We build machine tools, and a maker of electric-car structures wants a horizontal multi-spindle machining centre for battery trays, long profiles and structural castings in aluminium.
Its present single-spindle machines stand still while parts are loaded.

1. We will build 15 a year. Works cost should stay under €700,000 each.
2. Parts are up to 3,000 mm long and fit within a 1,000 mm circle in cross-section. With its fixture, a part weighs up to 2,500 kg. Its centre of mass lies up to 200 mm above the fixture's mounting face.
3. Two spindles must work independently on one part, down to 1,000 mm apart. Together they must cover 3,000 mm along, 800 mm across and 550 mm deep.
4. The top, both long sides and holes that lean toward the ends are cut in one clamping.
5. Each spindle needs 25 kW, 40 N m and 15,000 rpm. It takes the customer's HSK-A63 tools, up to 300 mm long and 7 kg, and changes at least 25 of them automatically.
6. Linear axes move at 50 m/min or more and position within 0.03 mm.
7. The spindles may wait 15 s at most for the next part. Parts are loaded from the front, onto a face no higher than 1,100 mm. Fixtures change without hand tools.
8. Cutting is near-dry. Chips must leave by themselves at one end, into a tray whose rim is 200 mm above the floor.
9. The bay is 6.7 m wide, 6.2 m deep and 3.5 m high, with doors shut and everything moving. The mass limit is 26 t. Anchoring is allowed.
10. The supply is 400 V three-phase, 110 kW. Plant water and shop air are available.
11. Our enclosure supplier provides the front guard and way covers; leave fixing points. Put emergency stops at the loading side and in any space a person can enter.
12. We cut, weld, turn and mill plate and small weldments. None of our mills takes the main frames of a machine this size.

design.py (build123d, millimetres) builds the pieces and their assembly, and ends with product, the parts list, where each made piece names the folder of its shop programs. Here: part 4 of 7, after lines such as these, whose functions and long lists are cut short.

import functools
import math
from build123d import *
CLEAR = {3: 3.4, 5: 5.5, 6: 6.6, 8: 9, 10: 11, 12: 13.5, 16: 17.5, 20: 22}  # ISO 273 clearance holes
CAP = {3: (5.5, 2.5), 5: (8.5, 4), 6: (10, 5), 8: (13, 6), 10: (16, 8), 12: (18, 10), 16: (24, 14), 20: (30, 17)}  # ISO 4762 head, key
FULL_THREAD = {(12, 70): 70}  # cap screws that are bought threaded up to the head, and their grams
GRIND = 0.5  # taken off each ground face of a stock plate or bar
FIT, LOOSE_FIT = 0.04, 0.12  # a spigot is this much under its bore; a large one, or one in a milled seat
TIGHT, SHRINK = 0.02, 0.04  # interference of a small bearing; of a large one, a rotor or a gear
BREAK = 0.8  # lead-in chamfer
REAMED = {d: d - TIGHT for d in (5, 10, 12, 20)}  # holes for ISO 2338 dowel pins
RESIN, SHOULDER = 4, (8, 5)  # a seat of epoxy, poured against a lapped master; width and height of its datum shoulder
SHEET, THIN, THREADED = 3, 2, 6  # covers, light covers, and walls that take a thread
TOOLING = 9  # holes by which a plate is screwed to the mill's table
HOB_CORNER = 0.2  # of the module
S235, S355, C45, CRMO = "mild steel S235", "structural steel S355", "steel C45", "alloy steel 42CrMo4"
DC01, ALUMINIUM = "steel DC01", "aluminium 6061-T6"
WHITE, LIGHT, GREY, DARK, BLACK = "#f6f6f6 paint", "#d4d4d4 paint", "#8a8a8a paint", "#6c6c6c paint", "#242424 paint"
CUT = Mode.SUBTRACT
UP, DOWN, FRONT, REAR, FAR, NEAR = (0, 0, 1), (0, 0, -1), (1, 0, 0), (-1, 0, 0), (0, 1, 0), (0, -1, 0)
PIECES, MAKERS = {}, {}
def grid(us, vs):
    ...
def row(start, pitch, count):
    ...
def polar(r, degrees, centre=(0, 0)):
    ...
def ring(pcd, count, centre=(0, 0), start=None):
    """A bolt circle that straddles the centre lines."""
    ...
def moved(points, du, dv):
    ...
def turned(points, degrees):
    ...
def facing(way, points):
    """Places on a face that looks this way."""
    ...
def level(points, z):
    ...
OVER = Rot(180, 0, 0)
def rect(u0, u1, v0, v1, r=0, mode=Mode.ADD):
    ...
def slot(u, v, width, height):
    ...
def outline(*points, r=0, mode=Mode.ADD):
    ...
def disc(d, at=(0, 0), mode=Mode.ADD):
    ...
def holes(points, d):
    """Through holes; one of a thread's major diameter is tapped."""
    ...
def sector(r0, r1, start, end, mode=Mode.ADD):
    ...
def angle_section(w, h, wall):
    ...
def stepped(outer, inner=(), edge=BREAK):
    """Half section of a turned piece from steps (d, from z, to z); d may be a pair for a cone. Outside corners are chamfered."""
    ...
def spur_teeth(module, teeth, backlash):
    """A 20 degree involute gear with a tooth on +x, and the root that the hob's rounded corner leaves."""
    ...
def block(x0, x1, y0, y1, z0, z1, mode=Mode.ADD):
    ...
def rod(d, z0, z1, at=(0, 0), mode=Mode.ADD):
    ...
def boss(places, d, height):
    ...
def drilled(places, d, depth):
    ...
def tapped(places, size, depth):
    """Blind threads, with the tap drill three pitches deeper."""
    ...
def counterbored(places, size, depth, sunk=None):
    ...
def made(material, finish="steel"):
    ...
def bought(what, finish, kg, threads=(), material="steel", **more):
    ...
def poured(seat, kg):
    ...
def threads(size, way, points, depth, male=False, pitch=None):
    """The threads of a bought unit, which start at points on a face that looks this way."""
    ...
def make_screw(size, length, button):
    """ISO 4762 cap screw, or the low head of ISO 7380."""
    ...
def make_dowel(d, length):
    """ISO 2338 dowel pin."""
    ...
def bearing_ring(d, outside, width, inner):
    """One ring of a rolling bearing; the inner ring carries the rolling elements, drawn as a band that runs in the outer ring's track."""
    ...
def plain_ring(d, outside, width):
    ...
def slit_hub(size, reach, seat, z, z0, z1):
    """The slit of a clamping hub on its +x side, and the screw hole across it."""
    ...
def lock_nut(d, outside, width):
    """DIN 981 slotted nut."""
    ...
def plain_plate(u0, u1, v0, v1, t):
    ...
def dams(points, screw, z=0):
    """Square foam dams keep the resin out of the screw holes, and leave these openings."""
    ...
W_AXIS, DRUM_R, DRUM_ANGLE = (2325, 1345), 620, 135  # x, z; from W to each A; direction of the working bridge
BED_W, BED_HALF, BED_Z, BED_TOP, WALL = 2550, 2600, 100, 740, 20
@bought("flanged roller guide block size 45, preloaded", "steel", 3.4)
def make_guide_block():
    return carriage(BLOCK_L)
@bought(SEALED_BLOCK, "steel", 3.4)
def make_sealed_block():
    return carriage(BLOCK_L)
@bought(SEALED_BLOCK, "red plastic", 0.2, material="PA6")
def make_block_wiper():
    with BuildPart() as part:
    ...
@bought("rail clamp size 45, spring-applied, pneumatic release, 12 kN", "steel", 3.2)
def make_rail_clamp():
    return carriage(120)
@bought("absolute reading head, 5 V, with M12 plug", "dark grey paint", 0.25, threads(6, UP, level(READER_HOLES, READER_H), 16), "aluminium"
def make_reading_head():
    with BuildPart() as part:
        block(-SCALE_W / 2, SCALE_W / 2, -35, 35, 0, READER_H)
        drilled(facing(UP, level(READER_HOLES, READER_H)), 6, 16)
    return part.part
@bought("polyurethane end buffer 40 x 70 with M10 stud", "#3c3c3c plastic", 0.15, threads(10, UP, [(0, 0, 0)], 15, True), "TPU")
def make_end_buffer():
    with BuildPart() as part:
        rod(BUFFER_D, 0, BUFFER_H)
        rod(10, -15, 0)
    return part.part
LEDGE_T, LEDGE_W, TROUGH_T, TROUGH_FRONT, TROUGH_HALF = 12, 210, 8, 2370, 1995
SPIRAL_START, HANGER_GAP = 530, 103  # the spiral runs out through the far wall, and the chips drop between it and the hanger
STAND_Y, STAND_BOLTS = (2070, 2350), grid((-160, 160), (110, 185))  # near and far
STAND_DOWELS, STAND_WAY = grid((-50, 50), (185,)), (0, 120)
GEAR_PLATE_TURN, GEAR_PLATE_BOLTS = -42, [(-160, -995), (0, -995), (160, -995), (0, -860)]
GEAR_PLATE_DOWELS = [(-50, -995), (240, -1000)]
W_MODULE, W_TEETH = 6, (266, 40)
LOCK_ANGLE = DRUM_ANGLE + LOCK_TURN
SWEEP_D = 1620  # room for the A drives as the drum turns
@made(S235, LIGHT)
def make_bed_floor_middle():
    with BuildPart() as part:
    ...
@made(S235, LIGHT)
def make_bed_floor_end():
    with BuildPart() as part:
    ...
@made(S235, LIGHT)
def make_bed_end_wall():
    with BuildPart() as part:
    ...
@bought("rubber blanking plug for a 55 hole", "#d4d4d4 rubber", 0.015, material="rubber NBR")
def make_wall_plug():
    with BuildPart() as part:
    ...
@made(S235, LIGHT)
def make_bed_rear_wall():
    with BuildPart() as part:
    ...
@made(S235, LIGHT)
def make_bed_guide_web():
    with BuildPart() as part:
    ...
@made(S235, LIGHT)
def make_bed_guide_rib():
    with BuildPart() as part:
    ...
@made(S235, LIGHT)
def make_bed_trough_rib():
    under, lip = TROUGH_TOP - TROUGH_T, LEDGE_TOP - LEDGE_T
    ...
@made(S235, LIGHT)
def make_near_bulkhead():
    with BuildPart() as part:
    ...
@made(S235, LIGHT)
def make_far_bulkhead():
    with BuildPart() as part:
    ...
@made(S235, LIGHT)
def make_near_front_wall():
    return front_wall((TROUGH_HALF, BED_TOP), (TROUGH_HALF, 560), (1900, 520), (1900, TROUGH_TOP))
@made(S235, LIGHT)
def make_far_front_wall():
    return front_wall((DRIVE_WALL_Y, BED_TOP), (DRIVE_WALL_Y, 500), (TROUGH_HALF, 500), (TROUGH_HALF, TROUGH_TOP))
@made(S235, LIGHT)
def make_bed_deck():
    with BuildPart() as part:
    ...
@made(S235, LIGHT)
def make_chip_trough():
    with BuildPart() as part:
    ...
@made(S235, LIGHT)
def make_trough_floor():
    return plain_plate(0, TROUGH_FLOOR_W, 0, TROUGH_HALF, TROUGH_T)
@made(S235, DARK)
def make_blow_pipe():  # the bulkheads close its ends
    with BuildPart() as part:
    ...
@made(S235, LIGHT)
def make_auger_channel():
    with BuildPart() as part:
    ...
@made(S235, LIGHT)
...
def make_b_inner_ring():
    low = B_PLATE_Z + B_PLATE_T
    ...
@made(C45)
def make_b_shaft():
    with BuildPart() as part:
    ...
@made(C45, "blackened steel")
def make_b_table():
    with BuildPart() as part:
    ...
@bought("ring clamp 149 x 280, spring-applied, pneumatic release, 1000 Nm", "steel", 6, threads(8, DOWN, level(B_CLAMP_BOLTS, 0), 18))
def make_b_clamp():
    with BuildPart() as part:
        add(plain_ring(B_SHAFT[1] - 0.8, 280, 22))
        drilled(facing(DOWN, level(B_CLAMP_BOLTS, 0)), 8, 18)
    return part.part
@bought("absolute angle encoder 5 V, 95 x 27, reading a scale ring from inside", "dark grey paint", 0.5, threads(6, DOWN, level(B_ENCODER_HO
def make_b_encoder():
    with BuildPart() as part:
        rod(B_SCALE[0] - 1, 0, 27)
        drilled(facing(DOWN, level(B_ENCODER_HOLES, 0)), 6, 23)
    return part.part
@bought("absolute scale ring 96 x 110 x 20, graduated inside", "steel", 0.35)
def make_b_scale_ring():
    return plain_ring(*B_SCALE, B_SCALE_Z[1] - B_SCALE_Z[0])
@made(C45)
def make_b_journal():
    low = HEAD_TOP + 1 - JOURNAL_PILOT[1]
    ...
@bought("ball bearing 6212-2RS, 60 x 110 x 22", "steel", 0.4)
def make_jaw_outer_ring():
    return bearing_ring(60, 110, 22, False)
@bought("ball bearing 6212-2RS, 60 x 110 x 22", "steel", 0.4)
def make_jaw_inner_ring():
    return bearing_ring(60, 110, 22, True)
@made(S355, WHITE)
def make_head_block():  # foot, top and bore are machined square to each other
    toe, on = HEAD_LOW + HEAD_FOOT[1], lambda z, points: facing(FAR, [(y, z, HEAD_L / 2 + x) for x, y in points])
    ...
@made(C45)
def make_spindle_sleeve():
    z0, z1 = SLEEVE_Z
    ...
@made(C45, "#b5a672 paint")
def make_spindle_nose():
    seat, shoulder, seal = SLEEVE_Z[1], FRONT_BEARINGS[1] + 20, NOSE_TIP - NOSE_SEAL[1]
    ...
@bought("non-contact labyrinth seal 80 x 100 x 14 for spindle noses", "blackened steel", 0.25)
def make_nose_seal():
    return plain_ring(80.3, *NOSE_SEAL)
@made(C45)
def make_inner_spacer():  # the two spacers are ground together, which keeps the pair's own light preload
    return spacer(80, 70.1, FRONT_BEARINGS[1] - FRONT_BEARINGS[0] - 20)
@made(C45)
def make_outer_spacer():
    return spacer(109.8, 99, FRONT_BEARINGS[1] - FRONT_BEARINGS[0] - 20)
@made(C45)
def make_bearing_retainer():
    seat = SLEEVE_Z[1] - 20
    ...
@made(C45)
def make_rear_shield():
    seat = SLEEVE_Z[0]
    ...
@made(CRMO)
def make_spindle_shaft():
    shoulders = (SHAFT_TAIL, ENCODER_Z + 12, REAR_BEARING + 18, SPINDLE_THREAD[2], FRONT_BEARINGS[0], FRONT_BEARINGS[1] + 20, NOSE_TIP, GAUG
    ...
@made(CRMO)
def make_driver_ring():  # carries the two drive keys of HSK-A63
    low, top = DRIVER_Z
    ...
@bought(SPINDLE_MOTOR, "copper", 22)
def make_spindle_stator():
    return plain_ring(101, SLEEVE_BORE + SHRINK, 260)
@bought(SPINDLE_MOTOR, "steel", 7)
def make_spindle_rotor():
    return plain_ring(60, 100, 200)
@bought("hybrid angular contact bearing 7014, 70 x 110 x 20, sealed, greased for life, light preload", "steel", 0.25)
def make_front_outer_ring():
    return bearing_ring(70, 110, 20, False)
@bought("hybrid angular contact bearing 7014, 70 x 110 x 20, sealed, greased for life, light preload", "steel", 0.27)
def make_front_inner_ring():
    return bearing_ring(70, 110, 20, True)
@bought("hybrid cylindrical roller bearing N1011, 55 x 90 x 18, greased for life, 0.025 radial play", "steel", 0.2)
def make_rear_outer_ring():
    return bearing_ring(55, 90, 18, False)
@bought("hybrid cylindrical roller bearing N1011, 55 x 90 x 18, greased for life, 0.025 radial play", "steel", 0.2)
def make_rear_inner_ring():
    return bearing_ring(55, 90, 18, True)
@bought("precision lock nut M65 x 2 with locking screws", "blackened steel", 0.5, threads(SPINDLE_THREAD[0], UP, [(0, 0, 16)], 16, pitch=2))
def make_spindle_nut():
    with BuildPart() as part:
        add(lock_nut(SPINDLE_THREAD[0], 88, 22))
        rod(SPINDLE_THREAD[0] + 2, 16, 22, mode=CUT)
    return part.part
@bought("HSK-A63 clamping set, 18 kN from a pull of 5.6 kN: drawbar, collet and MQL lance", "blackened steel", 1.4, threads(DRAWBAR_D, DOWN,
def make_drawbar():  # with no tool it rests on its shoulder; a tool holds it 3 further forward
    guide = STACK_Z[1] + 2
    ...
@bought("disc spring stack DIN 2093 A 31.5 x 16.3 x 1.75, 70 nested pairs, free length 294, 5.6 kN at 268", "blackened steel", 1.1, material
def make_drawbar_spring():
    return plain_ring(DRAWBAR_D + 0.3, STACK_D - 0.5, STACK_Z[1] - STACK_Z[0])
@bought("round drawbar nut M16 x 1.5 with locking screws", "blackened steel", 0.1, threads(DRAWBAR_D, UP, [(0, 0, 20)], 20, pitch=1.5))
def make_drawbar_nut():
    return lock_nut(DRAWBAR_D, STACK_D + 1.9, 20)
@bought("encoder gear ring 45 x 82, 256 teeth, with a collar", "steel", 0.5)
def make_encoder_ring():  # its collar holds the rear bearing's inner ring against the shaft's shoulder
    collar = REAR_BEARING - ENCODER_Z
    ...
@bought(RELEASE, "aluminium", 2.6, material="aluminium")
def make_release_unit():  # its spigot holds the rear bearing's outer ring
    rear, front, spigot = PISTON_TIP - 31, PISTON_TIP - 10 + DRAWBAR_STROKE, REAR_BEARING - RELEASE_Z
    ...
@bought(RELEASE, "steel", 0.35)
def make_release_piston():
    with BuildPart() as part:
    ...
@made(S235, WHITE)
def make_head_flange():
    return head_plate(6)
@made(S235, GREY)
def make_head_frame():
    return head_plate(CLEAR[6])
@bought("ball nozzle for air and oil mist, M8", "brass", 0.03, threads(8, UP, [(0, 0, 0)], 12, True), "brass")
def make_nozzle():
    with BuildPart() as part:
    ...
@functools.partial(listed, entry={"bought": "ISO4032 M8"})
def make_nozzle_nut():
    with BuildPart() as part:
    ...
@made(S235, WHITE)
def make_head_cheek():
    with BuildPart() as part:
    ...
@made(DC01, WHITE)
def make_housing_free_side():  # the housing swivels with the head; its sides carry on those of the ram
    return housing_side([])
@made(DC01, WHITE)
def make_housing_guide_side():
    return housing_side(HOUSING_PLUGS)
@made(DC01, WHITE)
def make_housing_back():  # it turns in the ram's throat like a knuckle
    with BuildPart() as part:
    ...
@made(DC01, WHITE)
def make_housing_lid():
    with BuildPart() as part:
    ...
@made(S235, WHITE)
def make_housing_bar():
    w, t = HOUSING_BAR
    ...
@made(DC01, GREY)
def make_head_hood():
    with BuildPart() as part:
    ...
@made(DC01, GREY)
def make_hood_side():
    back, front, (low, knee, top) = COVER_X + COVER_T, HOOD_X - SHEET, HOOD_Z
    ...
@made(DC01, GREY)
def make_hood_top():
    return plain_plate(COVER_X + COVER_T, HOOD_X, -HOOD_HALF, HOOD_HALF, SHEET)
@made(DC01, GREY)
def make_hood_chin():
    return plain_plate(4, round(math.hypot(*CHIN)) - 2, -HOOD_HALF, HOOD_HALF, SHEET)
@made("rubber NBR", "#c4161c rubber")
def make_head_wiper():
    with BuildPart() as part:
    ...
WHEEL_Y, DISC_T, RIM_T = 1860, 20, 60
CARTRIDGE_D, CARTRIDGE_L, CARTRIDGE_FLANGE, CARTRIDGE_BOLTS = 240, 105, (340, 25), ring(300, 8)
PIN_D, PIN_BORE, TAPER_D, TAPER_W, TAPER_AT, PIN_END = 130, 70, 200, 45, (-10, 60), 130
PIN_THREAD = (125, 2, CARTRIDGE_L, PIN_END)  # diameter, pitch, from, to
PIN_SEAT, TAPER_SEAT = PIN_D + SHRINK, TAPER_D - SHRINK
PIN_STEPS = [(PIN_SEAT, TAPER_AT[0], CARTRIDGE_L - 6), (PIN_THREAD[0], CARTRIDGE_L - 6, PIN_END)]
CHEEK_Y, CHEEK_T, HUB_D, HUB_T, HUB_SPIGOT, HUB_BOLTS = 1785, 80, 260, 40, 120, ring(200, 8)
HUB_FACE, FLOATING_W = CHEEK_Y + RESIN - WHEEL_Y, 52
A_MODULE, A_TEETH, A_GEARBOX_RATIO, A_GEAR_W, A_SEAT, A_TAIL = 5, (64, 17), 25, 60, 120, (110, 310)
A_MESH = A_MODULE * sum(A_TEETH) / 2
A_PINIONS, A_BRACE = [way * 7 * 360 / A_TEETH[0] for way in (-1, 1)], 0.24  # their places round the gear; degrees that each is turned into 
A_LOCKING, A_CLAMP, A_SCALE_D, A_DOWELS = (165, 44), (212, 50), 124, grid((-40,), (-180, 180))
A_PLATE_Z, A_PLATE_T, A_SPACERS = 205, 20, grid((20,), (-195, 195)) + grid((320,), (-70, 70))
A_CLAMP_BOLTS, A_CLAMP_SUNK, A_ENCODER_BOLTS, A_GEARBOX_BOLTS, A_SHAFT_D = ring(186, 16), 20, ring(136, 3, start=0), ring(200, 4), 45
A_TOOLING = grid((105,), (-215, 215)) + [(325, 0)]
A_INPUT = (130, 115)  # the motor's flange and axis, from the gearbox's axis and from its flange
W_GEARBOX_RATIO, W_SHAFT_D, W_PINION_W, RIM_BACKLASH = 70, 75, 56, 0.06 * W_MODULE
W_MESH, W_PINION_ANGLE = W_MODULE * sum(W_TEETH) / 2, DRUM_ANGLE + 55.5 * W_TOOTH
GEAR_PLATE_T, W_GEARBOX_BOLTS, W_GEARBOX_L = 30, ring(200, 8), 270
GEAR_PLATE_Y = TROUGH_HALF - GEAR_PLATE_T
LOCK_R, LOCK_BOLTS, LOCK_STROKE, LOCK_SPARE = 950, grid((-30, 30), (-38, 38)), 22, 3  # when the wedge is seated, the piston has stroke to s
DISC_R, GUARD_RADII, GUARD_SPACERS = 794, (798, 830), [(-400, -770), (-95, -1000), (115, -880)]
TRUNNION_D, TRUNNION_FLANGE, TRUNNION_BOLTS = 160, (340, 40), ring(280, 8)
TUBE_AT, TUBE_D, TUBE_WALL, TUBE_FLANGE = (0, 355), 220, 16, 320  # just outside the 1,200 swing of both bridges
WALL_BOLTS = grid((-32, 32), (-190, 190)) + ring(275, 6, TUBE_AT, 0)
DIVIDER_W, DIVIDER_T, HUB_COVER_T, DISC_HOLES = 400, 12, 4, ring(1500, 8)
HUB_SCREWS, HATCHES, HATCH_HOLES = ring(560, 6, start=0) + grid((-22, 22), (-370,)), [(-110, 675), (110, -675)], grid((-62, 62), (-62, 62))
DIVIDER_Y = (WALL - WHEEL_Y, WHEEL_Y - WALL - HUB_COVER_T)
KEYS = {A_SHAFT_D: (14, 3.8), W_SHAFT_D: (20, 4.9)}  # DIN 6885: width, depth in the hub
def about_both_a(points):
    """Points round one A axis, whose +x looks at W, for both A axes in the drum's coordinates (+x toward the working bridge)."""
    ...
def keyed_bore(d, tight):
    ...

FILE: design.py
def bearing_sleeve(shoulders):
    flange, t = CARTRIDGE_FLANGE
    with BuildPart() as part:
        with BuildSketch(Plane.XZ):
            stepped([(flange, -t, 0), (CARTRIDGE_D - LOOSE_FIT, 0, CARTRIDGE_L)], [(TAPER_SEAT, -t, shoulders[0]), (186, *shoulders), (TAPER_SEAT, shoulders[1], CARTRIDGE_L)])
        revolve(axis=Axis.Z)
        drilled(facing(UP, level(CARTRIDGE_BOLTS, 0)), CLEAR[12], t)
    return part.part


@made(C45, BLACK)
def make_bearing_sleeve():  # the far end of each bridge and of the drum is located
    return bearing_sleeve((TAPER_AT[0] + TAPER_W, TAPER_AT[1]))


@made(C45, BLACK)
def make_floating_sleeve():  # the near end is free to grow and to lean
    return bearing_sleeve((TAPER_AT[0] + FLOATING_W, CARTRIDGE_L - 13))


FLOATING = "toroidal roller bearing C 3026, 130 x 200 x 52, floats 16 and leans 0.5 degrees"


@bought(FLOATING, "steel", 2.4)
def make_floating_outer_ring():
    return bearing_ring(PIN_D, TAPER_D, FLOATING_W, False)


@bought(FLOATING, "steel", 3.5)
def make_floating_inner_ring():
    return bearing_ring(PIN_D, TAPER_D, FLOATING_W, True)


@made(C45)
def make_pin_spacer():
    return spacer(150, PIN_D + 0.2, CARTRIDGE_L - TAPER_AT[0] - FLOATING_W)


@bought("tapered roller bearing 32026, 130 x 200 x 45", "steel", 1.9)
def make_taper_outer_ring():
    return bearing_ring(PIN_D, TAPER_D, TAPER_W, False)


@bought("tapered roller bearing 32026, 130 x 200 x 45", "steel", 3.1)
def make_taper_inner_ring():
    return bearing_ring(PIN_D, TAPER_D, TAPER_W, True)


@bought("radial shaft seal 150 x 200 x 13, NBR", "black rubber", 0.3, material="rubber NBR")
def make_shaft_seal():
    return plain_ring(150, TAPER_D, 13)


@bought("slotted lock nut M125 x 2 with locking screws", "blackened steel", 1.19, threads(PIN_THREAD[0], UP, [(0, 0, 21)], 21, pitch=2))
def make_pin_nut():
    return lock_nut(PIN_THREAD[0], 160, 21)


SEALING_RING_T = 0.8


@bought("metal sealing ring for bearing 32026", "zinc steel", 0.1)
def make_sealing_ring():
    with BuildPart() as part:
        with BuildSketch(Plane.XZ):
            stepped([(150, 0, 0.1), (TAPER_D - 2, 0.1, SEALING_RING_T)], [(PIN_THREAD[0] + 0.2, 0, SEALING_RING_T)], 0)
        revolve(axis=Axis.Z)
    return part.part


def bridge_pin(tail, seat=()):
    steps = [(HUB_SPIGOT - FIT, HUB_FACE - 10, HUB_FACE), (HUB_D, HUB_FACE, HUB_FACE + HUB_T), (150, HUB_FACE + HUB_T, TAPER_AT[0]), *PIN_STEPS, *tail]
    with BuildSketch(Plane.XZ) as half:
        stepped(steps, [(PIN_BORE, steps[0][1], seat[0][1] if seat else steps[-1][2]), *seat])
    revolve(half.sketch, axis=Axis.Z)
    drilled(facing(UP, level(HUB_BOLTS, HUB_FACE + HUB_T)), 16, HUB_T)


@made(C45, BLACK)
def make_idle_pin():
    with BuildPart() as part:
        bridge_pin([])
    return part.part


UNION_SPIGOT = (75, 30)


@made(CRMO, BLACK)
def make_driven_pin():
    tail = [(A_SEAT + SHRINK, PIN_END, PIN_END + A_GEAR_W), (A_TAIL[0] + TIGHT, PIN_END + A_GEAR_W, A_TAIL[1])]
    with BuildPart() as part:
        bridge_pin(tail, [(UNION_SPIGOT[0] - SHRINK, A_TAIL[1] - UNION_SPIGOT[1] - 2, A_TAIL[1])])
    return part.part


@bought("keyless locking assembly 120 x 165 x 44, 16 kNm, with twelve M12 screws", "blackened steel", 3.2)
def make_locking_assembly():
    outside, width = A_LOCKING
    with BuildPart() as part:
        add(plain_ring(A_SEAT, outside, width))
        boss(facing(UP, level(ring((A_SEAT + outside) / 2, 12), width)), CAP[12][0], 12)
    return part.part


def gear(module, teeth, width, bore, tight):
    with BuildPart() as part:
        with BuildSketch():
            spur_teeth(module, teeth, 0.04 * module)
            keyed_bore(bore, tight)
        extrude(amount=width)
        with BuildSketch(Plane.XZ):
            for z, way in ((0, 1), (width, -1)):
                outline((bore / 2 - 1, z), (bore / 2 + BREAK, z), (bore / 2 - 1, z + way * (BREAK + 1)))
        revolve(axis=Axis.Z, mode=CUT)
    return part.part


def gear_bore():
    seat, wide, step = A_SEAT / 2, A_LOCKING[0] / 2, A_GEAR_W - A_LOCKING[1]
    return [(seat + BREAK, 0), (seat, BREAK), (seat, step - BREAK), (seat + BREAK, step), (wide, step), (wide, A_GEAR_W - BREAK), (wide + BREAK, A_GEAR_W)]


@made(CRMO)
def make_a_gear():  # a short seat centres it, and a locking assembly takes its torque
    with BuildPart() as part:
        with BuildSketch():
            spur_teeth(A_MODULE, A_TEETH[0], 0.04 * A_MODULE)
        extrude(amount=A_GEAR_W)
        with BuildSketch(Plane.XZ):
            outline((0, 0), *gear_bore(), (0, A_GEAR_W))
        revolve(axis=Axis.Z, mode=CUT)
    return part.part


@made(CRMO)
def make_a_pinion():
    return gear(A_MODULE, A_TEETH[1], A_GEAR_W, A_SHAFT_D, SHRINK)


@made(CRMO)
def make_w_pinion():
    return gear(W_MODULE, W_TEETH[1], W_PINION_W, W_SHAFT_D, SHRINK)


@made(S355, GREY)
def make_a_drive_plate():
    half = [(-120, 70), (-70, 215), (190, 262), (350, 100)]
    with BuildPart() as part:
        with BuildSketch():
            outline(*half, *((u, -v) for u, v in half[::-1]), r=20)
            disc(A_TAIL[0] + 4, mode=CUT)
            holes(A_SPACERS, CLEAR[16])
            holes(A_DOWELS, REAMED[20])
            holes(A_CLAMP_BOLTS, 10)
            holes(A_TOOLING, TOOLING)
            for angle in A_PINIONS:
                holes([polar(A_MESH, angle)], 110)
                holes(turned(moved(A_GEARBOX_BOLTS, A_MESH, 0), angle), 12)
        extrude(amount=A_PLATE_T)
    return part.part


def spacer(d, bore, length):
    with BuildPart() as part:
        with BuildSketch(Plane.XZ):
            stepped([(d, 0, length)], [(bore, 0, length)])
        revolve(axis=Axis.Z)
    return part.part


@made(C45, "blackened steel")
def make_drive_spacer():
    return spacer(40, CLEAR[16], A_PLATE_Z - DISC_T - RIM_T)


@made(C45, "blackened steel")
def make_guard_spacer():  # two more carry the auger's hanger
    return spacer(30, CLEAR[12], HANGER_GAP)


A_CLAMP_RELIEF, A_CLAMP_THREAD = 8, 23  # the encoder's screws have a plain shank, so their threads start deep


@bought("ring clamp 110 x 212 x 50, spring-applied, hydraulic release, 8000 Nm", "steel", 9.5, threads(6, UP, level(A_ENCODER_BOLTS, A_CLAMP[1] - A_CLAMP_RELIEF), A_CLAMP_THREAD))
def make_a_clamp():
    with BuildPart() as part:
        add(plain_ring(A_TAIL[0] + 0.2, *A_CLAMP))
        counterbored(facing(UP, level(A_CLAMP_BOLTS, A_CLAMP[1])), 10, A_CLAMP[1], A_CLAMP_SUNK)
        drilled(facing(UP, level(A_ENCODER_BOLTS, A_CLAMP[1])), 6, A_CLAMP_RELIEF + A_CLAMP_THREAD)
        drilled(facing(UP, level(A_ENCODER_BOLTS, A_CLAMP[1])), CLEAR[6], A_CLAMP_RELIEF)
    return part.part


@bought("absolute angle encoder 5 V, 152 x 30, reading a scale ring from outside", "dark grey paint", 0.7, material="aluminium")
def make_a_encoder():
    with BuildPart() as part:
        add(plain_ring(A_SCALE_D + 1, 152, 30))
        drilled(facing(UP, level(A_ENCODER_BOLTS, 30)), CLEAR[6], 30)
    return part.part


@bought("absolute scale ring 110 x 124 x 20, graduated outside", "steel", 0.4)
def make_a_scale_ring():
    return plain_ring(A_TAIL[0], A_SCALE_D, 20)


UNION = "rotary union, four ways, 80 bar, spigot 75, with flanged housing"
UNION_SEAT = A_PLATE_Z + A_PLATE_T + A_CLAMP[1] + 30 - A_TAIL[1]  # on the encoder, from the pin's end


@bought(UNION, "steel", 2.3)
def make_rotary_union():
    with BuildPart() as part:
        with BuildSketch(Plane.XZ):
            stepped([(UNION_SPIGOT[0], -UNION_SPIGOT[1], 0), (60, 0, 62)])
        revolve(axis=Axis.Z)
    return part.part


@bought(UNION, "aluminium", 1.2, material="aluminium")
def make_rotary_union_housing():
    with BuildPart() as part:
        with BuildSketch(Plane.XZ):
            stepped([(152, UNION_SEAT, UNION_SEAT + 12), (95, UNION_SEAT + 12, 70)], [(A_TAIL[0] + 1, UNION_SEAT, 1), (60.1, 1, 63), (0, 63, 70)], 0)
        revolve(axis=Axis.Z)
        drilled(facing(UP, level(A_ENCODER_BOLTS, UNION_SEAT + 12)), CLEAR[6], 12)
    return part.part


SUN_D, HUB_SCREW = 30, (26.5, 6, -32)  # the inner shafts; reach, seat and height of the input hub's clamping screw
HUB_THREAD = threads(6, FAR, [(HUB_SCREW[0], -1, HUB_SCREW[2])], 18)


def output_shaft(d, out, width, inner):
    """A gearbox's keyed shaft; the gearbox's flange lies on z = 0."""
    with BuildPart() as part:
        with BuildSketch(Plane.XZ):
            stepped([(d, -out, width - out), (d + 12, width - out, 59.95), (SUN_D, 59.95, inner)])
        revolve(axis=Axis.Z)
        block(0, d / 2 + KEYS[d][1] - 0.3, -KEYS[d][0] / 2, KEYS[d][0] / 2, 4 - out, width - out - 4)
    return part.part


def gearbox_input(place, reach):
    """The seat of a heavy servo, and the room for the clamping hub."""
    _, spigot, _, _, _, screw, _ = SERVO["Heavy"]
    drilled([place], spigot, 5)
    drilled([place], 70.1, 90)
    drilled([place], SUN_D + 0.1, reach + 1)
    drilled([place * each for each in facing(FAR, [(HUB_SCREW[0], 100, HUB_SCREW[2])])], 14, 100)
    drilled([place * Pos(*hole) for hole in servo_holes("Heavy")], screw, 26)


def input_threads(place):
    return threads(12, tuple(place.z_axis.direction), [tuple((place * Pos(*hole)).position) for hole in servo_holes("Heavy")], 26)


def input_hub(reach):
    with BuildPart() as part:
        with BuildSketch(Plane.XZ):
            stepped([(SUN_D, -reach, -89.95), (70, -89.95, -20)], [(0, -reach, -81), (SERVO["Heavy"][2], -81, -20)], 0)
        revolve(axis=Axis.Z)
        slit_hub(6, *HUB_SCREW, -70, -20)
    return part.part


A_GEARBOX, A_SEAT_PLACE = "bevel planetary gearbox 25:1, 1200 Nm, 2000 Nm peak", Location(Plane((0, *A_INPUT), x_dir=UP, z_dir=FAR))
A_REACH, W_REACH = A_INPUT[0] - SUN_D / 2 - 1, W_GEARBOX_L - 120.1
W_GEARBOX, W_SEAT_PLACE = "planetary gearbox 70:1, 3000 Nm", Pos(0, 0, W_GEARBOX_L)


@bought(A_GEARBOX, "#2a4a78 paint", 27, input_threads(A_SEAT_PLACE))
def make_a_gearbox():
    with BuildPart() as part:
        with BuildSketch():
            rect(-86, 86, -86, 86, 10)
            holes(A_GEARBOX_BOLTS, CLEAR[12])
        extrude(amount=15)
        rod(110 - FIT, -A_PLATE_T + 2, 0)
        rod(164, 15, 200)
        block(-55, 55, 0, A_INPUT[0], 55, 175)
        block(-96, 96, A_INPUT[0] - 32, A_INPUT[0], A_INPUT[1] - 96, A_INPUT[1] + 96)
        rod(A_SHAFT_D + 12.1, -A_PLATE_T, 60, mode=CUT)
        rod(SUN_D + 0.1, 60, 141, mode=CUT)
        gearbox_input(A_SEAT_PLACE, A_INPUT[0] - 1)
    return part.part


@bought(A_GEARBOX, "steel", 3)
def make_a_gearbox_output():
    return output_shaft(A_SHAFT_D, A_PLATE_Z + A_PLATE_T - PIN_END, A_GEAR_W, 140)


@bought(A_GEARBOX, "steel", 1.5, HUB_THREAD)
def make_a_gearbox_input():
    return input_hub(A_REACH)


@bought(W_GEARBOX, "#2a4a78 paint", 58, input_threads(W_SEAT_PLACE))
def make_w_gearbox():
    with BuildPart() as part:
        rod(224, 0, 22)
        rod(160 - FIT, 2 - GEAR_PLATE_T, 0)
        rod(176, 22, W_GEARBOX_L - 32)
        block(-96, 96, -96, 96, W_GEARBOX_L - 32, W_GEARBOX_L)
        rod(W_SHAFT_D + 12.1, -GEAR_PLATE_T, 60, mode=CUT)
        drilled(facing(UP, level(W_GEARBOX_BOLTS, 22)), CLEAR[12], 22)
        gearbox_input(W_SEAT_PLACE, W_GEARBOX_L - 60)
    return part.part


W_PINION_Y = WHEEL_Y + DISC_T + 4


@bought(W_GEARBOX, "steel", 9)
def make_w_gearbox_output():
    return output_shaft(W_SHAFT_D, TROUGH_HALF - W_PINION_Y, W_PINION_W, 120)


@bought(W_GEARBOX, "steel", 1.7, HUB_THREAD)
def make_w_gearbox_input():
    return input_hub(W_REACH)


# ---------------------------------------------------------------- Drum (+x of its plates points at the working bridge)
@made(S355, GREY)
def make_wheel_disc():
    with BuildPart() as part:
        with BuildSketch():
            disc(2 * DISC_R)
            holes(about_both_a([(0, 0)]), CARTRIDGE_D + 2)
            holes(about_both_a(CARTRIDGE_BOLTS) + DISC_HOLES, CLEAR[12])
            holes(WALL_BOLTS, CLEAR[16])
            holes(HATCHES, 100)
            holes(HUB_SCREWS + [hole for at in HATCHES for hole in moved(HATCH_HOLES, *at)], 6)
        extrude(amount=DISC_T)
    return part.part

@made(C45, GREY)
def make_wheel_rim():
    with BuildPart() as part:
        with BuildSketch():
            spur_teeth(W_MODULE, W_TEETH[0], RIM_BACKLASH)
            for start in (38, 96, 218, 276):
                sector(520, 680, start, start + 46, CUT)
            holes(about_both_a([(0, 0)]), CARTRIDGE_D)
            disc(TRUNNION_D, mode=CUT)
            holes(about_both_a(CARTRIDGE_BOLTS) + DISC_HOLES, 12)
            holes(WALL_BOLTS + TRUNNION_BOLTS + about_both_a(A_SPACERS), 16)
            holes(about_both_a(A_DOWELS), REAMED[20])
        extrude(amount=RIM_T)
    return part.part


@made(S235, GREY)
def make_hub_cover():
    with BuildPart() as part:
        with BuildSketch():
            disc(600)
            rect(-45, 45, -390, 390, 6)
            disc(TUBE_FLANGE, TUBE_AT)
            holes(WALL_BOLTS, CLEAR[16])
            holes(HUB_SCREWS, CLEAR[6])
        extrude(amount=HUB_COVER_T)
    return part.part


@made(S235, GREY)
def make_wheel_hatch():
    with BuildPart() as part:
        with BuildSketch():
            rect(-75, 75, -75, 75, 6)
            holes(HATCH_HOLES, CLEAR[6])
        extrude(amount=HUB_COVER_T)
    return part.part


def divider_foot(hole):
    with BuildPart() as part:
        with BuildSketch():
            rect(-55, 55, -230, 230, 8)
            disc(TUBE_FLANGE, TUBE_AT)
            holes(WALL_BOLTS, hole)
        extrude(amount=WALL)
    return part.part


@made(S355, GREY)
def make_divider_foot():
    return divider_foot(CLEAR[16])


@made(S355, GREY)
def make_near_divider_foot():
    return divider_foot(16)


@made(S355, LIGHT)
def make_divider():  # the wall between the bridges, as narrow as it can be
    return plain_plate(TUBE_D / 2 - TUBE_AT[1], DIVIDER_W / 2, *DIVIDER_Y, DIVIDER_T)


@made(S355, LIGHT)
def make_torque_tube():  # takes the near end's half of the drum's torque to the gear while the drum turns
    return plain_ring(TUBE_D - 2 * TUBE_WALL, TUBE_D, DIVIDER_Y[1] - DIVIDER_Y[0])


INDEX_R, INDEX_SEAT, INDEX_CONE, INDEX_STROKE, INDEX_NOSE, INDEX_BOLTS = 265, 75, (38, 50, 34), 35, 90, ring(126, 4)  # the cone: tip, mouth, depth
INDEX_HOLES, INDEX_REACH = ring(2 * INDEX_R, 2, start=270 - DRUM_ANGLE), STAND_Y[0] - WHEEL_Y


@made(S355, GREY)
def make_yoke():
    with BuildPart() as part:
        with BuildSketch():
            rect(-DRUM_R, DRUM_R, -100, 100)
            SlotOverall(2 * INDEX_R + 160, 200, rotation=270 - DRUM_ANGLE)
            disc(460)
            for at in (*about_both_a([(0, 0)]), TUBE_AT):
                disc(CARTRIDGE_FLANGE[0], at)
            offset(amount=20)  # rounds the inside corners
            offset(amount=-20)
            holes(about_both_a([(0, 0)]), CARTRIDGE_D)
            disc(TRUNNION_D, mode=CUT)
            holes(INDEX_HOLES, INDEX_SEAT - SHRINK)
            holes(about_both_a(CARTRIDGE_BOLTS), 12)
            holes(TRUNNION_BOLTS, 16)
            holes(WALL_BOLTS, CLEAR[16])
        extrude(amount=RIM_T)
    return part.part


@bought("hardened and ground index bush 75 x 60 with a 20 degree seat", "blackened steel", 1.4)
def make_index_bush():
    tip, mouth, depth = INDEX_CONE
    with BuildPart() as part:
        with BuildSketch(Plane.XZ):
            stepped([(INDEX_SEAT, 0, RIM_T)], [(tip, 0, RIM_T - depth), ((tip, mouth), RIM_T - depth, RIM_T)])
        revolve(axis=Axis.Z)
    return part.part


INDEX_UNIT = "double-acting hydraulic index cylinder, bolt 50, piston 63, stroke 35, 80 bar, with load-holding valve and 24 V end switches"


@bought(INDEX_UNIT, GREY, 14)
def make_index_cylinder():
    nose = 6 - INDEX_REACH
    with BuildPart() as part:
        with BuildSketch(Plane.XZ):
            stepped([(INDEX_NOSE - FIT, nose, 0), (150, 0, 20), (96, 20, 115)], [(INDEX_CONE[1] + FIT, nose, 40), (63.1, 40, 65 + INDEX_STROKE), (0, 65 + INDEX_STROKE, 115)], 0)
        revolve(axis=Axis.Z)
        drilled(facing(UP, level(INDEX_BOLTS, 20)), CLEAR[12], 20)
    return part.part


@bought(INDEX_UNIT, "steel", 4.8)
def make_index_bolt():  # it seats on its cone, 4 short of the cone's end and with 5 of stroke to spare
    tip, mouth, depth = INDEX_CONE
    with BuildPart() as part:
        with BuildSketch(Plane.XZ):
            stepped([((tip + (mouth - tip) * 4 / depth, mouth), 4 - depth - INDEX_REACH, -INDEX_REACH), (mouth, -INDEX_REACH, 45), (63, 45, 65)], edge=0)
        revolve(axis=Axis.Z)
    return part.part


TRUNNION_BAR, TRUNNION_PORT, STAND_TOOLING = 170, -200, grid((-150, 150), (-500, -180, 0))
GEAR_PLATE_TOOLING = grid((-400, 80, 340), (-930,)) + [(-400, -730), (350, -760)]
TRUNNION_REACH = (STAND_Y[0] - WHEEL_Y - RIM_T, STAND_Y[1] - WHEEL_Y - DISC_T - RIM_T)


def trunnion(reach):
    with BuildSketch(Plane.XZ) as half:
        stepped([(TRUNNION_D - FIT, -reach - 20, TRUNNION_FLANGE[1] - reach), (TRUNNION_BAR, TRUNNION_FLANGE[1] - reach, -28), (150, -28, TAPER_AT[0]), *PIN_STEPS], [(PIN_BORE, -reach - 20, PIN_END)])
    revolve(half.sketch, axis=Axis.Z)


@made(S355, GREY)
def make_near_trunnion():
    with BuildPart() as part:
        trunnion(TRUNNION_REACH[0])
    return part.part


@made(S355, GREY)
def make_far_trunnion():
    with BuildPart() as part:
        trunnion(TRUNNION_REACH[1])
        drilled(facing(FRONT, [(TRUNNION_BAR / 2, 0, TRUNNION_PORT)]), 40, TRUNNION_BAR)
    return part.part


@made(S355, GREY)
def make_trunnion_flange():
    d, t = TRUNNION_FLANGE
    with BuildPart() as part:
        with BuildSketch(Plane.XZ):
            stepped([(d, 0, t)], [(TRUNNION_D + 0.2, 0, t)])
        revolve(axis=Axis.Z)
        drilled(facing(UP, level(TRUNNION_BOLTS, t)), CLEAR[16], t)
    return part.part


STAND_FOOT_T, STOP_BOX_AT = 30, (42, 150)
STAND_Z = BED_TOP + RESIN
STAND_LOW = STAND_Z + STAND_FOOT_T - W_AXIS[1]


@made(S355, LIGHT)
def make_stand_plate():
    with BuildPart() as part:
        with BuildSketch():
            disc(360)
            outline((-195, STAND_LOW), (195, STAND_LOW), (175, 0), (-175, 0))
            disc(CARTRIDGE_D, mode=CUT)
            holes(CARTRIDGE_BOLTS, 12)
            holes(STAND_TOOLING, TOOLING)
            holes([(0, -INDEX_R)], INDEX_NOSE)
            holes(moved(INDEX_BOLTS, 0, -INDEX_R), 12)
            slot(0, -450, 140, 100)
        extrude(amount=RIM_T)
    return part.part


@made(S355, LIGHT)
def make_stand_foot():
    with BuildPart() as part:
        with BuildSketch():
            rect(-200, 200, -25, 220, 8)
            holes(STAND_BOLTS, CLEAR[20])
            holes(STAND_DOWELS, REAMED[12])
            holes([STAND_WAY], 55)
        extrude(amount=STAND_FOOT_T)
    return part.part


@poured("a drum stand", 0.65)
def make_stand_resin():  # one master sets both stands in line
    with BuildPart() as part:
        with BuildSketch():
            rect(-200, 200, -25, 220, 8)
            holes(STAND_BOLTS + STAND_DOWELS, CLEAR[20])
            holes([STAND_WAY], 55)
        extrude(amount=RESIN)
    return part.part


@made(S355, LIGHT)
def make_stand_gusset():
    with BuildPart() as part:
        with BuildSketch():
            outline((0, 0), (150, 0), (150, 25), (20, 380), (0, 380))
            holes(moved(STOP_BOX_HOLES, *STOP_BOX_AT), 6)
        extrude(amount=WALL)
    return part.part


LOCK_CYLINDER = "double-acting hydraulic block cylinder 50 x 25, 80 bar, with non-rotating rod, load-holding valve and 24 V end switches"
LOCK_AXIS_Z, LOCK_FACE, LOCK_SECTION = GEAR_PLATE_Y - WHEEL_Y - DISC_T - RIM_T / 2, 864, (70, 60)
# The wedge's teeth are full and go in until they bear on both flanks of a tooth; then its tapered sides bear on both guides, which were set against it and dowelled.
LOCK_LINE, LOCK_PITCH, LOCK_TAPER = W_MODULE * W_TEETH[0] / 2 - RIM_BACKLASH / 2 / math.tan(math.radians(20)), math.pi * W_MODULE, 10
LOCK_ROOT = LOCK_LINE + 1.25 * W_MODULE
GUIDE_SIZE, GUIDE_BOLTS, GUIDE_DOWELS = (70 - 2 * GRIND, 80), grid((-20, 20), (0,)), grid((0,), (-22, 22))


def guide_place(way):
    """The middle of a guide on this side of the wedge, and its turn."""
    (u, v), = turned([(9 + GUIDE_SIZE[0] / 2, GUIDE_SIZE[0] / 2)], LOCK_TAPER)
    return (LOCK_ROOT + u, way * (LOCK_PITCH + v)), way * LOCK_TAPER


def lock_holes(angle):
    holes(turned(moved(LOCK_BOLTS, LOCK_R, 0), angle), 12)
    for at, turn in map(guide_place, (-1, 1)):
        holes(turned(moved(turned(GUIDE_BOLTS, turn), *at), angle), 16)
        holes(turned(moved(turned(GUIDE_DOWELS, turn), *at), angle), REAMED[12])


@made(S355, LIGHT)
def make_w_gear_plate():
    pinion, lock = W_PINION_ANGLE - GEAR_PLATE_TURN, LOCK_ANGLE - GEAR_PLATE_TURN
    with BuildPart() as part:
        with BuildSketch():
            outline((-430, -700), (-430, -1035), (250, -1035), (385, -930), (385, -700), r=10)
            disc(SWEEP_D - 20, mode=CUT)
            holes([polar(W_MESH, pinion)], 160)
            holes(turned(moved(W_GEARBOX_BOLTS, W_MESH, 0), pinion) + GUARD_SPACERS, 12)
            lock_holes(lock)
            holes(GEAR_PLATE_BOLTS, CLEAR[20])
            holes(GEAR_PLATE_DOWELS, REAMED[12])
            holes(GEAR_PLATE_TOOLING, TOOLING)
        extrude(amount=GEAR_PLATE_T)
    return part.part


@bought(LOCK_CYLINDER, "blackened steel", 6)
def make_lock_cylinder():
    with BuildPart() as part:
        block(LOCK_R - 50, LOCK_R + 50, -50, 50, 0, 88)
        drilled(facing(REAR, [(LOCK_R - 50, 0, LOCK_AXIS_Z)]), 32.1, 12)
        drilled(facing(REAR, [(LOCK_R - 38, 0, LOCK_AXIS_Z)]), 50.1, LOCK_SPARE + LOCK_STROKE + 40)
        counterbored(facing(UP, level(moved(LOCK_BOLTS, LOCK_R, 0), 88)), 12, 88)
    return part.part


@bought(LOCK_CYLINDER, "steel", 1, threads(12, FRONT, [(LOCK_FACE, 0, LOCK_AXIS_Z)], 12, True))
def make_lock_piston():
    with BuildPart() as part:
        boss(facing(FRONT, [(LOCK_FACE, 0, LOCK_AXIS_Z)]), 32, 55)
        boss(facing(FRONT, [(LOCK_R - 38 + LOCK_SPARE, 0, LOCK_AXIS_Z)]), 50, 40)
        boss(facing(REAR, [(LOCK_FACE, 0, LOCK_AXIS_Z)]), 12, 12)
    return part.part


def wedge_blank():
    half = [(LOCK_FACE - LOCK_SECTION[0], LOCK_PITCH), (LOCK_ROOT, LOCK_PITCH), (LOCK_FACE, LOCK_PITCH + (LOCK_FACE - LOCK_ROOT) * math.tan(math.radians(LOCK_TAPER)))]
    return [*half, *((u, -v) for u, v in half[::-1])]


@made(CRMO, "blackened steel")
def make_lock_wedge():  # two rack teeth that straddle a tooth of the rim
    half = lambda r: LOCK_PITCH / 4 + (r - LOCK_LINE) * math.tan(math.radians(20))
    (tip, _), *sides = wedge_blank()[:3]
    flank = [(r, LOCK_PITCH / 2 + way * half(r)) for r, way in ((LOCK_ROOT, -1), (tip, -1), (tip, 1), (LOCK_ROOT, 1))] + sides
    with BuildPart() as part:
        with BuildSketch() as teeth:
            outline(*flank, *((u, -v) for u, v in flank[::-1]))
            fillet([corner for corner in teeth.vertices() if abs(corner.X - LOCK_ROOT) < 0.01 and abs(corner.Y) < LOCK_PITCH - 1], HOB_CORNER * W_MODULE)
        extrude(amount=LOCK_SECTION[1])
        tapped(facing(FRONT, [(LOCK_FACE, 0, LOCK_SECTION[1] / 2)]), 12, 14)
    return part.part


@made(C45, "blackened steel")
def make_lock_guide():  # one stands on each side of the wedge and takes the tooth's force
    size, height = GUIDE_SIZE
    with BuildPart() as part:
        with BuildSketch():
            Rectangle(size, size)
            holes(GUIDE_BOLTS, CLEAR[16])
            holes(GUIDE_DOWELS, REAMED[12])
        extrude(amount=height)
    return part.part


@made(S235, "#6f7882 paint")
def make_pinion_cover():
    with BuildPart() as part:
        with BuildSketch():
            outline((-959, -270), (-959, -760), (-760, -880), (-430, -880), (-430, -270), r=8)
            disc(2 * GUARD_RADII[0], mode=CUT)
            holes(turned(GUARD_SPACERS, GEAR_PLATE_TURN), CLEAR[12])
        extrude(amount=6)
    return part.part


@made(S235, GREY)
def make_guard_ring():
    with BuildPart() as part:
        with BuildSketch():
            disc(2 * GUARD_RADII[1])
            disc(2 * GUARD_RADII[0], mode=CUT)
        extrude(amount=6)
    return part.part


GUARD_ARC = 147


@made(S235, GREY)
def make_guard_band():
    with BuildPart() as part:
        with BuildSketch():
            sector(GUARD_RADII[1] - 6, GUARD_RADII[1] - 3, 0, GUARD_ARC)
        extrude(amount=85)
    return part.part


@made(S235, GREY)
def make_guard_lug():
    with BuildPart() as part:
        with BuildSketch():
            sector(GUARD_RADII[1] - 3, GUARD_RADII[1] + 27, 94, 101)
        extrude(amount=80)
    return part.part


# ---------------------------------------------------------------- Bridge (about its A axis)
CHEEK_HALF, CHEEK_H, CORNER_TOP, SIDE_T, SIDE_Z, BRIDGE_BEAM = 505, 155, 80, 25, (-150, 45), (160, 160, 10)  # a beam is a box of top, sole, web and side
BEAM_X, BEAM_TOP, BRIDGE_IN = CHEEK_HALF - BRIDGE_BEAM[0] / 2, SIDE_Z[0] + BRIDGE_BEAM[1], CHEEK_Y - CHEEK_T
CLAMPS_Y, CLAMP_BOLTS, COUPLERS_Y = (-1390, -445, 445, 1390), ring(150, 4), (-1130, -1060, 700, 770, 1060, 1130)
LONG_COVER, SHORT_COVER, COVER_H, COVER_V, LONG_COVER_Y = 1210, 490, 100, -55, 925
CORNER_LEG, CORNER_H, CORNER_V = 110, 185, -38
FEED_Y = (1640, 1590)  # where the hoses of the clamps and of the couplers enter a beam
CLAMP_PILOT, CLAMP_Z, HAND_HOLE = (40, 12), BEAM_TOP + RESIN, (200, 60)
CORNER_SCREWS = (CORNER_V - 78, CORNER_V + 78)


def cover_holes(length):
    count = 5 if length > 1000 else 4
    return grid(row(15 - length / 2, (length - 30) / (count - 1), count), (12 - COVER_H / 2, COVER_H / 2 - 12))


@made(S355, BLACK)
def make_bridge_cheek():
    half = [(CHEEK_HALF, -CHEEK_H), (CHEEK_HALF, CORNER_TOP), (430, CORNER_TOP), (375, CHEEK_H)]
    with BuildPart() as part:
        with BuildSketch():
            outline(*half, *((-u, v) for u, v in half[::-1]), r=5)
            disc(HUB_SPIGOT + 2 * RESIN, mode=CUT)
            holes(HUB_BOLTS, CLEAR[16])
        extrude(amount=CHEEK_T)
        corner = CHEEK_HALF + SIDE_T - CORNER_LEG + 15
        tapped(facing(UP, level(grid((-corner, corner), CORNER_SCREWS), CHEEK_T)), 6, 12)
    return part.part


def resin_collar(bore, depth, points, screw):
    """Under a pad that stands on z = 0, a collar lines a wider hole and centres a spigot."""
    rod(bore + 2 * RESIN, -depth, 0)
    rod(bore, -depth, RESIN, mode=CUT)
    dams(points, screw)


@poured("a bridge's hub", 0.3)
def make_hub_resin():  # one master sets both ends of a bridge in line and to length
    with BuildPart() as part:
        rod(HUB_D, 0, RESIN)
        resin_collar(HUB_SPIGOT, 10, HUB_BOLTS, 16)
    return part.part


@poured("a zero-point clamp", 0.14)
def make_clamp_resin():  # one master plate, hung on the hubs, gives all eight their pitch and height
    with BuildPart() as part:
        block(-72, 72, -72, 72, 0, RESIN)
        resin_collar(*CLAMP_PILOT, CLAMP_BOLTS, 8)
    return part.part


@made(S355, BLACK)
def make_bridge_beam():
    with BuildPart() as part:
        with BuildSketch():
            rect(-BRIDGE_BEAM[0] / 2, BRIDGE_BEAM[0] / 2, -BRIDGE_IN, BRIDGE_IN)
            holes([hole for y in CLAMPS_Y for hole in moved(CLAMP_BOLTS, 0, y)], 8)
            holes(grid((0,), COUPLERS_Y), 16)
            holes(grid((0,), CLAMPS_Y), CLAMP_PILOT[0] + 2 * RESIN)
        extrude(amount=WALL)
    return part.part


@made(S355, BLACK)
def make_bridge_sole():
    return plain_plate(-BRIDGE_BEAM[0] / 2, BRIDGE_BEAM[0] / 2, -BRIDGE_IN, BRIDGE_IN, WALL)


@made(S355, BLACK)
def make_bridge_web():
    _, height, t = BRIDGE_BEAM
    with BuildPart() as part:
        with BuildSketch():
            rect(-BRIDGE_IN, BRIDGE_IN, WALL - height / 2, height / 2 - WALL)
            holes(grid(FEED_Y, (0,)), BOX_WAY_HOLE)
        extrude(amount=t)
    return part.part


@made(S355, "#3a3a3a paint")
def make_bridge_side():
    low, top = SIDE_Z
    with BuildPart() as part:
        with BuildSketch():
            half = [(CHEEK_Y - 3, -CHEEK_H), (CHEEK_Y - 3, CORNER_TOP), (1660, CORNER_TOP), (1610, top)]
            outline(*half, *((-u, v) for u, v in half[::-1]))
            for y in row(-1400, 400, 8):
                outline((y - 130, -CHEEK_H), (y + 130, -CHEEK_H), (y + 110, low + 10), (y - 110, low + 10), mode=CUT)
            for y, length in ((-LONG_COVER_Y, LONG_COVER), (0, SHORT_COVER), (LONG_COVER_Y, LONG_COVER)):
                for u in row(y - 442, 295, 4) if y else [y]:  # hand holes, through which the hoses are fitted
                    slot(u, COVER_V, *HAND_HOLE)
                holes(moved(cover_holes(length), y, COVER_V), 6)
            corner = CHEEK_Y - CORNER_LEG + 15
            holes(grid((-corner, corner), CORNER_SCREWS), 6)
        extrude(amount=SIDE_T)
    return part.part


@made(S355, BLACK)
def make_bridge_knee():
    with BuildPart() as part:
        with BuildSketch():
            outline((0, 0), (200, 0), (200, 15), (90, 110), (0, 110))
        extrude(amount=60)
    return part.part


def side_cover(length):
    with BuildPart() as part:
        with BuildSketch():
            rect(-length / 2, length / 2, -COVER_H / 2, COVER_H / 2, 4)
            holes(cover_holes(length), CLEAR[6])
        extrude(amount=THIN)
    return part.part


@made(DC01, "#c9c7c2 paint")
def make_long_side_cover():
    return side_cover(LONG_COVER)


@made(DC01, "#c9c7c2 paint")
def make_short_side_cover():
    return side_cover(SHORT_COVER)


@made(DC01, "#c9c7c2 paint")
def make_corner_cover():
    with BuildPart() as part:
        with BuildSketch():
            angle_section(CORNER_LEG, CORNER_LEG, THIN)
        extrude(amount=CORNER_H / 2, both=True)
        reach, heights = CORNER_LEG - 15 + THIN, [v - CORNER_V for v in CORNER_SCREWS]
        drilled(facing(NEAR, [(reach, 0, z) for z in heights]) + facing(REAR, [(0, reach, z) for z in heights]), CLEAR[6], THIN)
    return part.part


@bought("zero-point clamping module 140, 25 kN, hydraulic release", "blackened steel", 3.2)
def make_zero_point_clamp():
    with BuildPart() as part:
        rod(136, 0, 26)
        rod(CLAMP_PILOT[0] - TIGHT, -RESIN - CLAMP_PILOT[1], 0)
        boss(facing(UP, level(CLAMP_BOLTS, 0)), 34, 16)
        rod(40, 6, 26, mode=CUT)
        counterbored(facing(UP, level(CLAMP_BOLTS, 26)), 8, 26, 10)
    return part.part


@bought("self-closing media coupler M16", "steel", 0.14, threads(16, UP, [(0, 0, 0)], 10, True))
def make_media_coupler():
    with BuildPart() as part:
        rod(16, -10, 0)
        with BuildSketch():
            RegularPolygon(20, 6, major_radius=False)
        extrude(amount=10)
        rod(18, 10, 20)
    return part.part


# ---------------------------------------------------------------- Assembly
PLACES, BODIES = {}, {"frame": []}
JOINS, JOINTS, STOPS, COUPLES, FOLLOWERS, SPRINGS, DRIVES, TOOLS, CABLES, CARRIES, GROUPS = ([] for _ in range(11))

@functools.cache
def symmetry(name):
    """The axis across a piece's plane of symmetry, and the piece's middle: mirrored about it, a sum over its faces stays the same."""
    middle = MAKERS[name]().bounding_box().center()
    faces = [(math.sqrt(face.area), tuple(face.center(CenterOf.MASS) - middle)) for face in MAKERS[name]().faces()]
    total = lambda k: sum(size * math.sin(1 + sum((3 + 2 * i) * (-c if i == k else c) for i, c in enumerate(point)) / 100) for size, point in faces)
    return min(range(3), key=lambda k: abs(total(k) - total(None))), tuple(middle)


def other_hand(place, name):
    """The place that shows a piece as its mirror image about y = 0: it is turned over about its own plane of symmetry."""
    k, middle = symmetry(name)
    plane = Plane(place)
    origin, *axes = (Vector(v.X, -v.Y, v.Z) for v in (plane.origin, plane.x_dir, plane.y_dir, plane.z_dir))
    origin, axes[k] = origin + axes[k] * 2 * middle[k], -axes[k]
    return Location(Plane(origin, x_dir=axes[0], z_dir=axes[2]))


def rounded(vector):
    return [round(v, 5) for v in vector]


class Bench:
    """Places copies in the order of assembly, in the coordinates of one sub-assembly."""

    def __init__(self, body="frame", frame=Location(), y=0, mirrored=False, steps=None):
        self.body, self.frame, self.y, self.mirrored, self.steps = body, frame, y, mirrored, [] if steps is None else steps

    def at(self, frame=Location(), body=None):
        return Bench(body or self.body, self.frame * frame, self.y, self.mirrored, self.steps)

    def aside(self, frame=Location(), body=None):
        return Bench(body or self.body, self.frame * frame, self.y, self.mirrored)

    def mirror(self):
        return Bench(self.body, self.frame, self.y, not self.mirrored, self.steps)

    def both_ends(self):
        return self, self.mirror()

    def point(self, point):
        x, y, z = (self.frame * Pos(*point)).position
        return rounded((x, self.y + (-y if self.mirrored else y), z))

    def way(self, way):
        return rounded((Vector(self.point(Vector(way) * 1000)) - Vector(self.point((0, 0, 0)))) / 1000)

    def place(self, name, place=Location(), body=None, **joins):
        """Lists one copy; joins name the copies that it is welded, pressed, glued, snapped or clamped to."""
        where = self.frame * place
        PLACES.setdefault(name, []).append(Pos(0, self.y, 0) * (other_hand(where, name) if self.mirrored else where))
        copy = f"{name}-{len(PLACES[name])}"
        BODIES.setdefault(body or self.body, []).append(copy)
        JOINS.extend([copy, other, kind] for kind, others in joins.items() for other in ([others] if isinstance(others, str) else others))
        return copy

    def step(self, copies, come=UP, travel=400, path=None):
        move = {"path": [rounded(Vector(self.way(leg))) for leg in path]} if path else {"from": self.way(come), "travel": travel}
        self.steps.append({"put": list(copies), **move})
        return copies

    def put(self, name, place=Location(), come=UP, travel=400, path=None, body=None, **joins):
        return self.step([self.place(name, place, body, **joins)], come, travel, path)[0]

    def take(self, bench, name, come=UP, travel=400, path=None):
        GROUPS.append(name)
        name = f"{name} {GROUPS.count(name)}"
        self.steps.append({"group": name, "steps": bench.steps})
        self.step(["@" + name], come, travel, path)

    def screws(self, size, length, points, z, way=UP, button=False, path=None, sunk=0, singly=False):
        """Screws whose heads bear at z and look up or down, in this bench's coordinates; singly, if they stand round something."""
        name = f"{'Button screw' if button else 'Screw'} M{size}x{length}"
        PIECES[name], MAKERS[name] = {"bought": f"{'ISO7380' if button else 'ISO4762'} M{size}x{length}"}, functools.partial(make_screw, size, length, button)
        if (size, length) in FULL_THREAD:
            PIECES[name] = {"bought": f"socket cap screw M{size} x {length}, threaded up to the head", "finish": "steel", "material": "steel",
                            "grams": FULL_THREAD[size, length], "threads": threads(size, UP, [(0, 0, 0)], length, True)}
        screws = [self.place(name, Pos(u, v, z) * (Location() if way == UP else OVER)) for u, v in points]
        for batch in [[screw] for screw in screws] if singly else [screws]:
            self.step(batch, way, length + sunk + 5, path)

    def dowels(self, d, length, points, z, into, way=UP, path=None, sunk=0):
        """Dowel pins whose outer ends stand at z and look up or down."""
        name = f"Dowel {d}x{length}"
        PIECES[name], MAKERS[name] = {"bought": f"ISO2338 {d}x{length}"}, functools.partial(make_dowel, d, length)
        self.step([self.place(name, Pos(u, v, z) * (OVER if way == UP else Location()), press=into) for u, v in points], way, length + sunk + 5, path)

    def pour(self, name, onto, place=Location()):
        self.steps.append({"put": [self.place(name, place, glue=onto)], "in_place": "poured"})

    def corners(self, *points, body=None):
        return [(body or self.body, Vector(self.point(point))) for point in points]

    def bearing(self, kind, z, come, inner_body, outer=(), inner=()):
        rings = [self.place(f"{kind} outer ring", Pos(0, 0, z), press=outer), self.place(f"{kind} inner ring", Pos(0, 0, z), inner_body, press=inner)]
        return self.step(rings, come, 150)

    def joint(self, name, kind, on, at, axis, span=None, **more):
        axis = Vector(self.way(axis)) * (-1 if self.mirrored and kind == "hinge" else 1)
        JOINTS.append({"name": name, "type": kind, "on": on, "moves": name, "at": self.point(at), "axis": rounded(axis), **({"range": list(span)} if span else {}), **more})


def drive(joint, by, rated, peak, speed, brake=True):
    DRIVES.append({"joint": joint, "by": list(by), "rated": rated, "peak": peak, "speed": speed, "brake": brake})


def stop(joint, at, *between):
    STOPS.append({"joint": joint, "at": at, "between": list(between)})
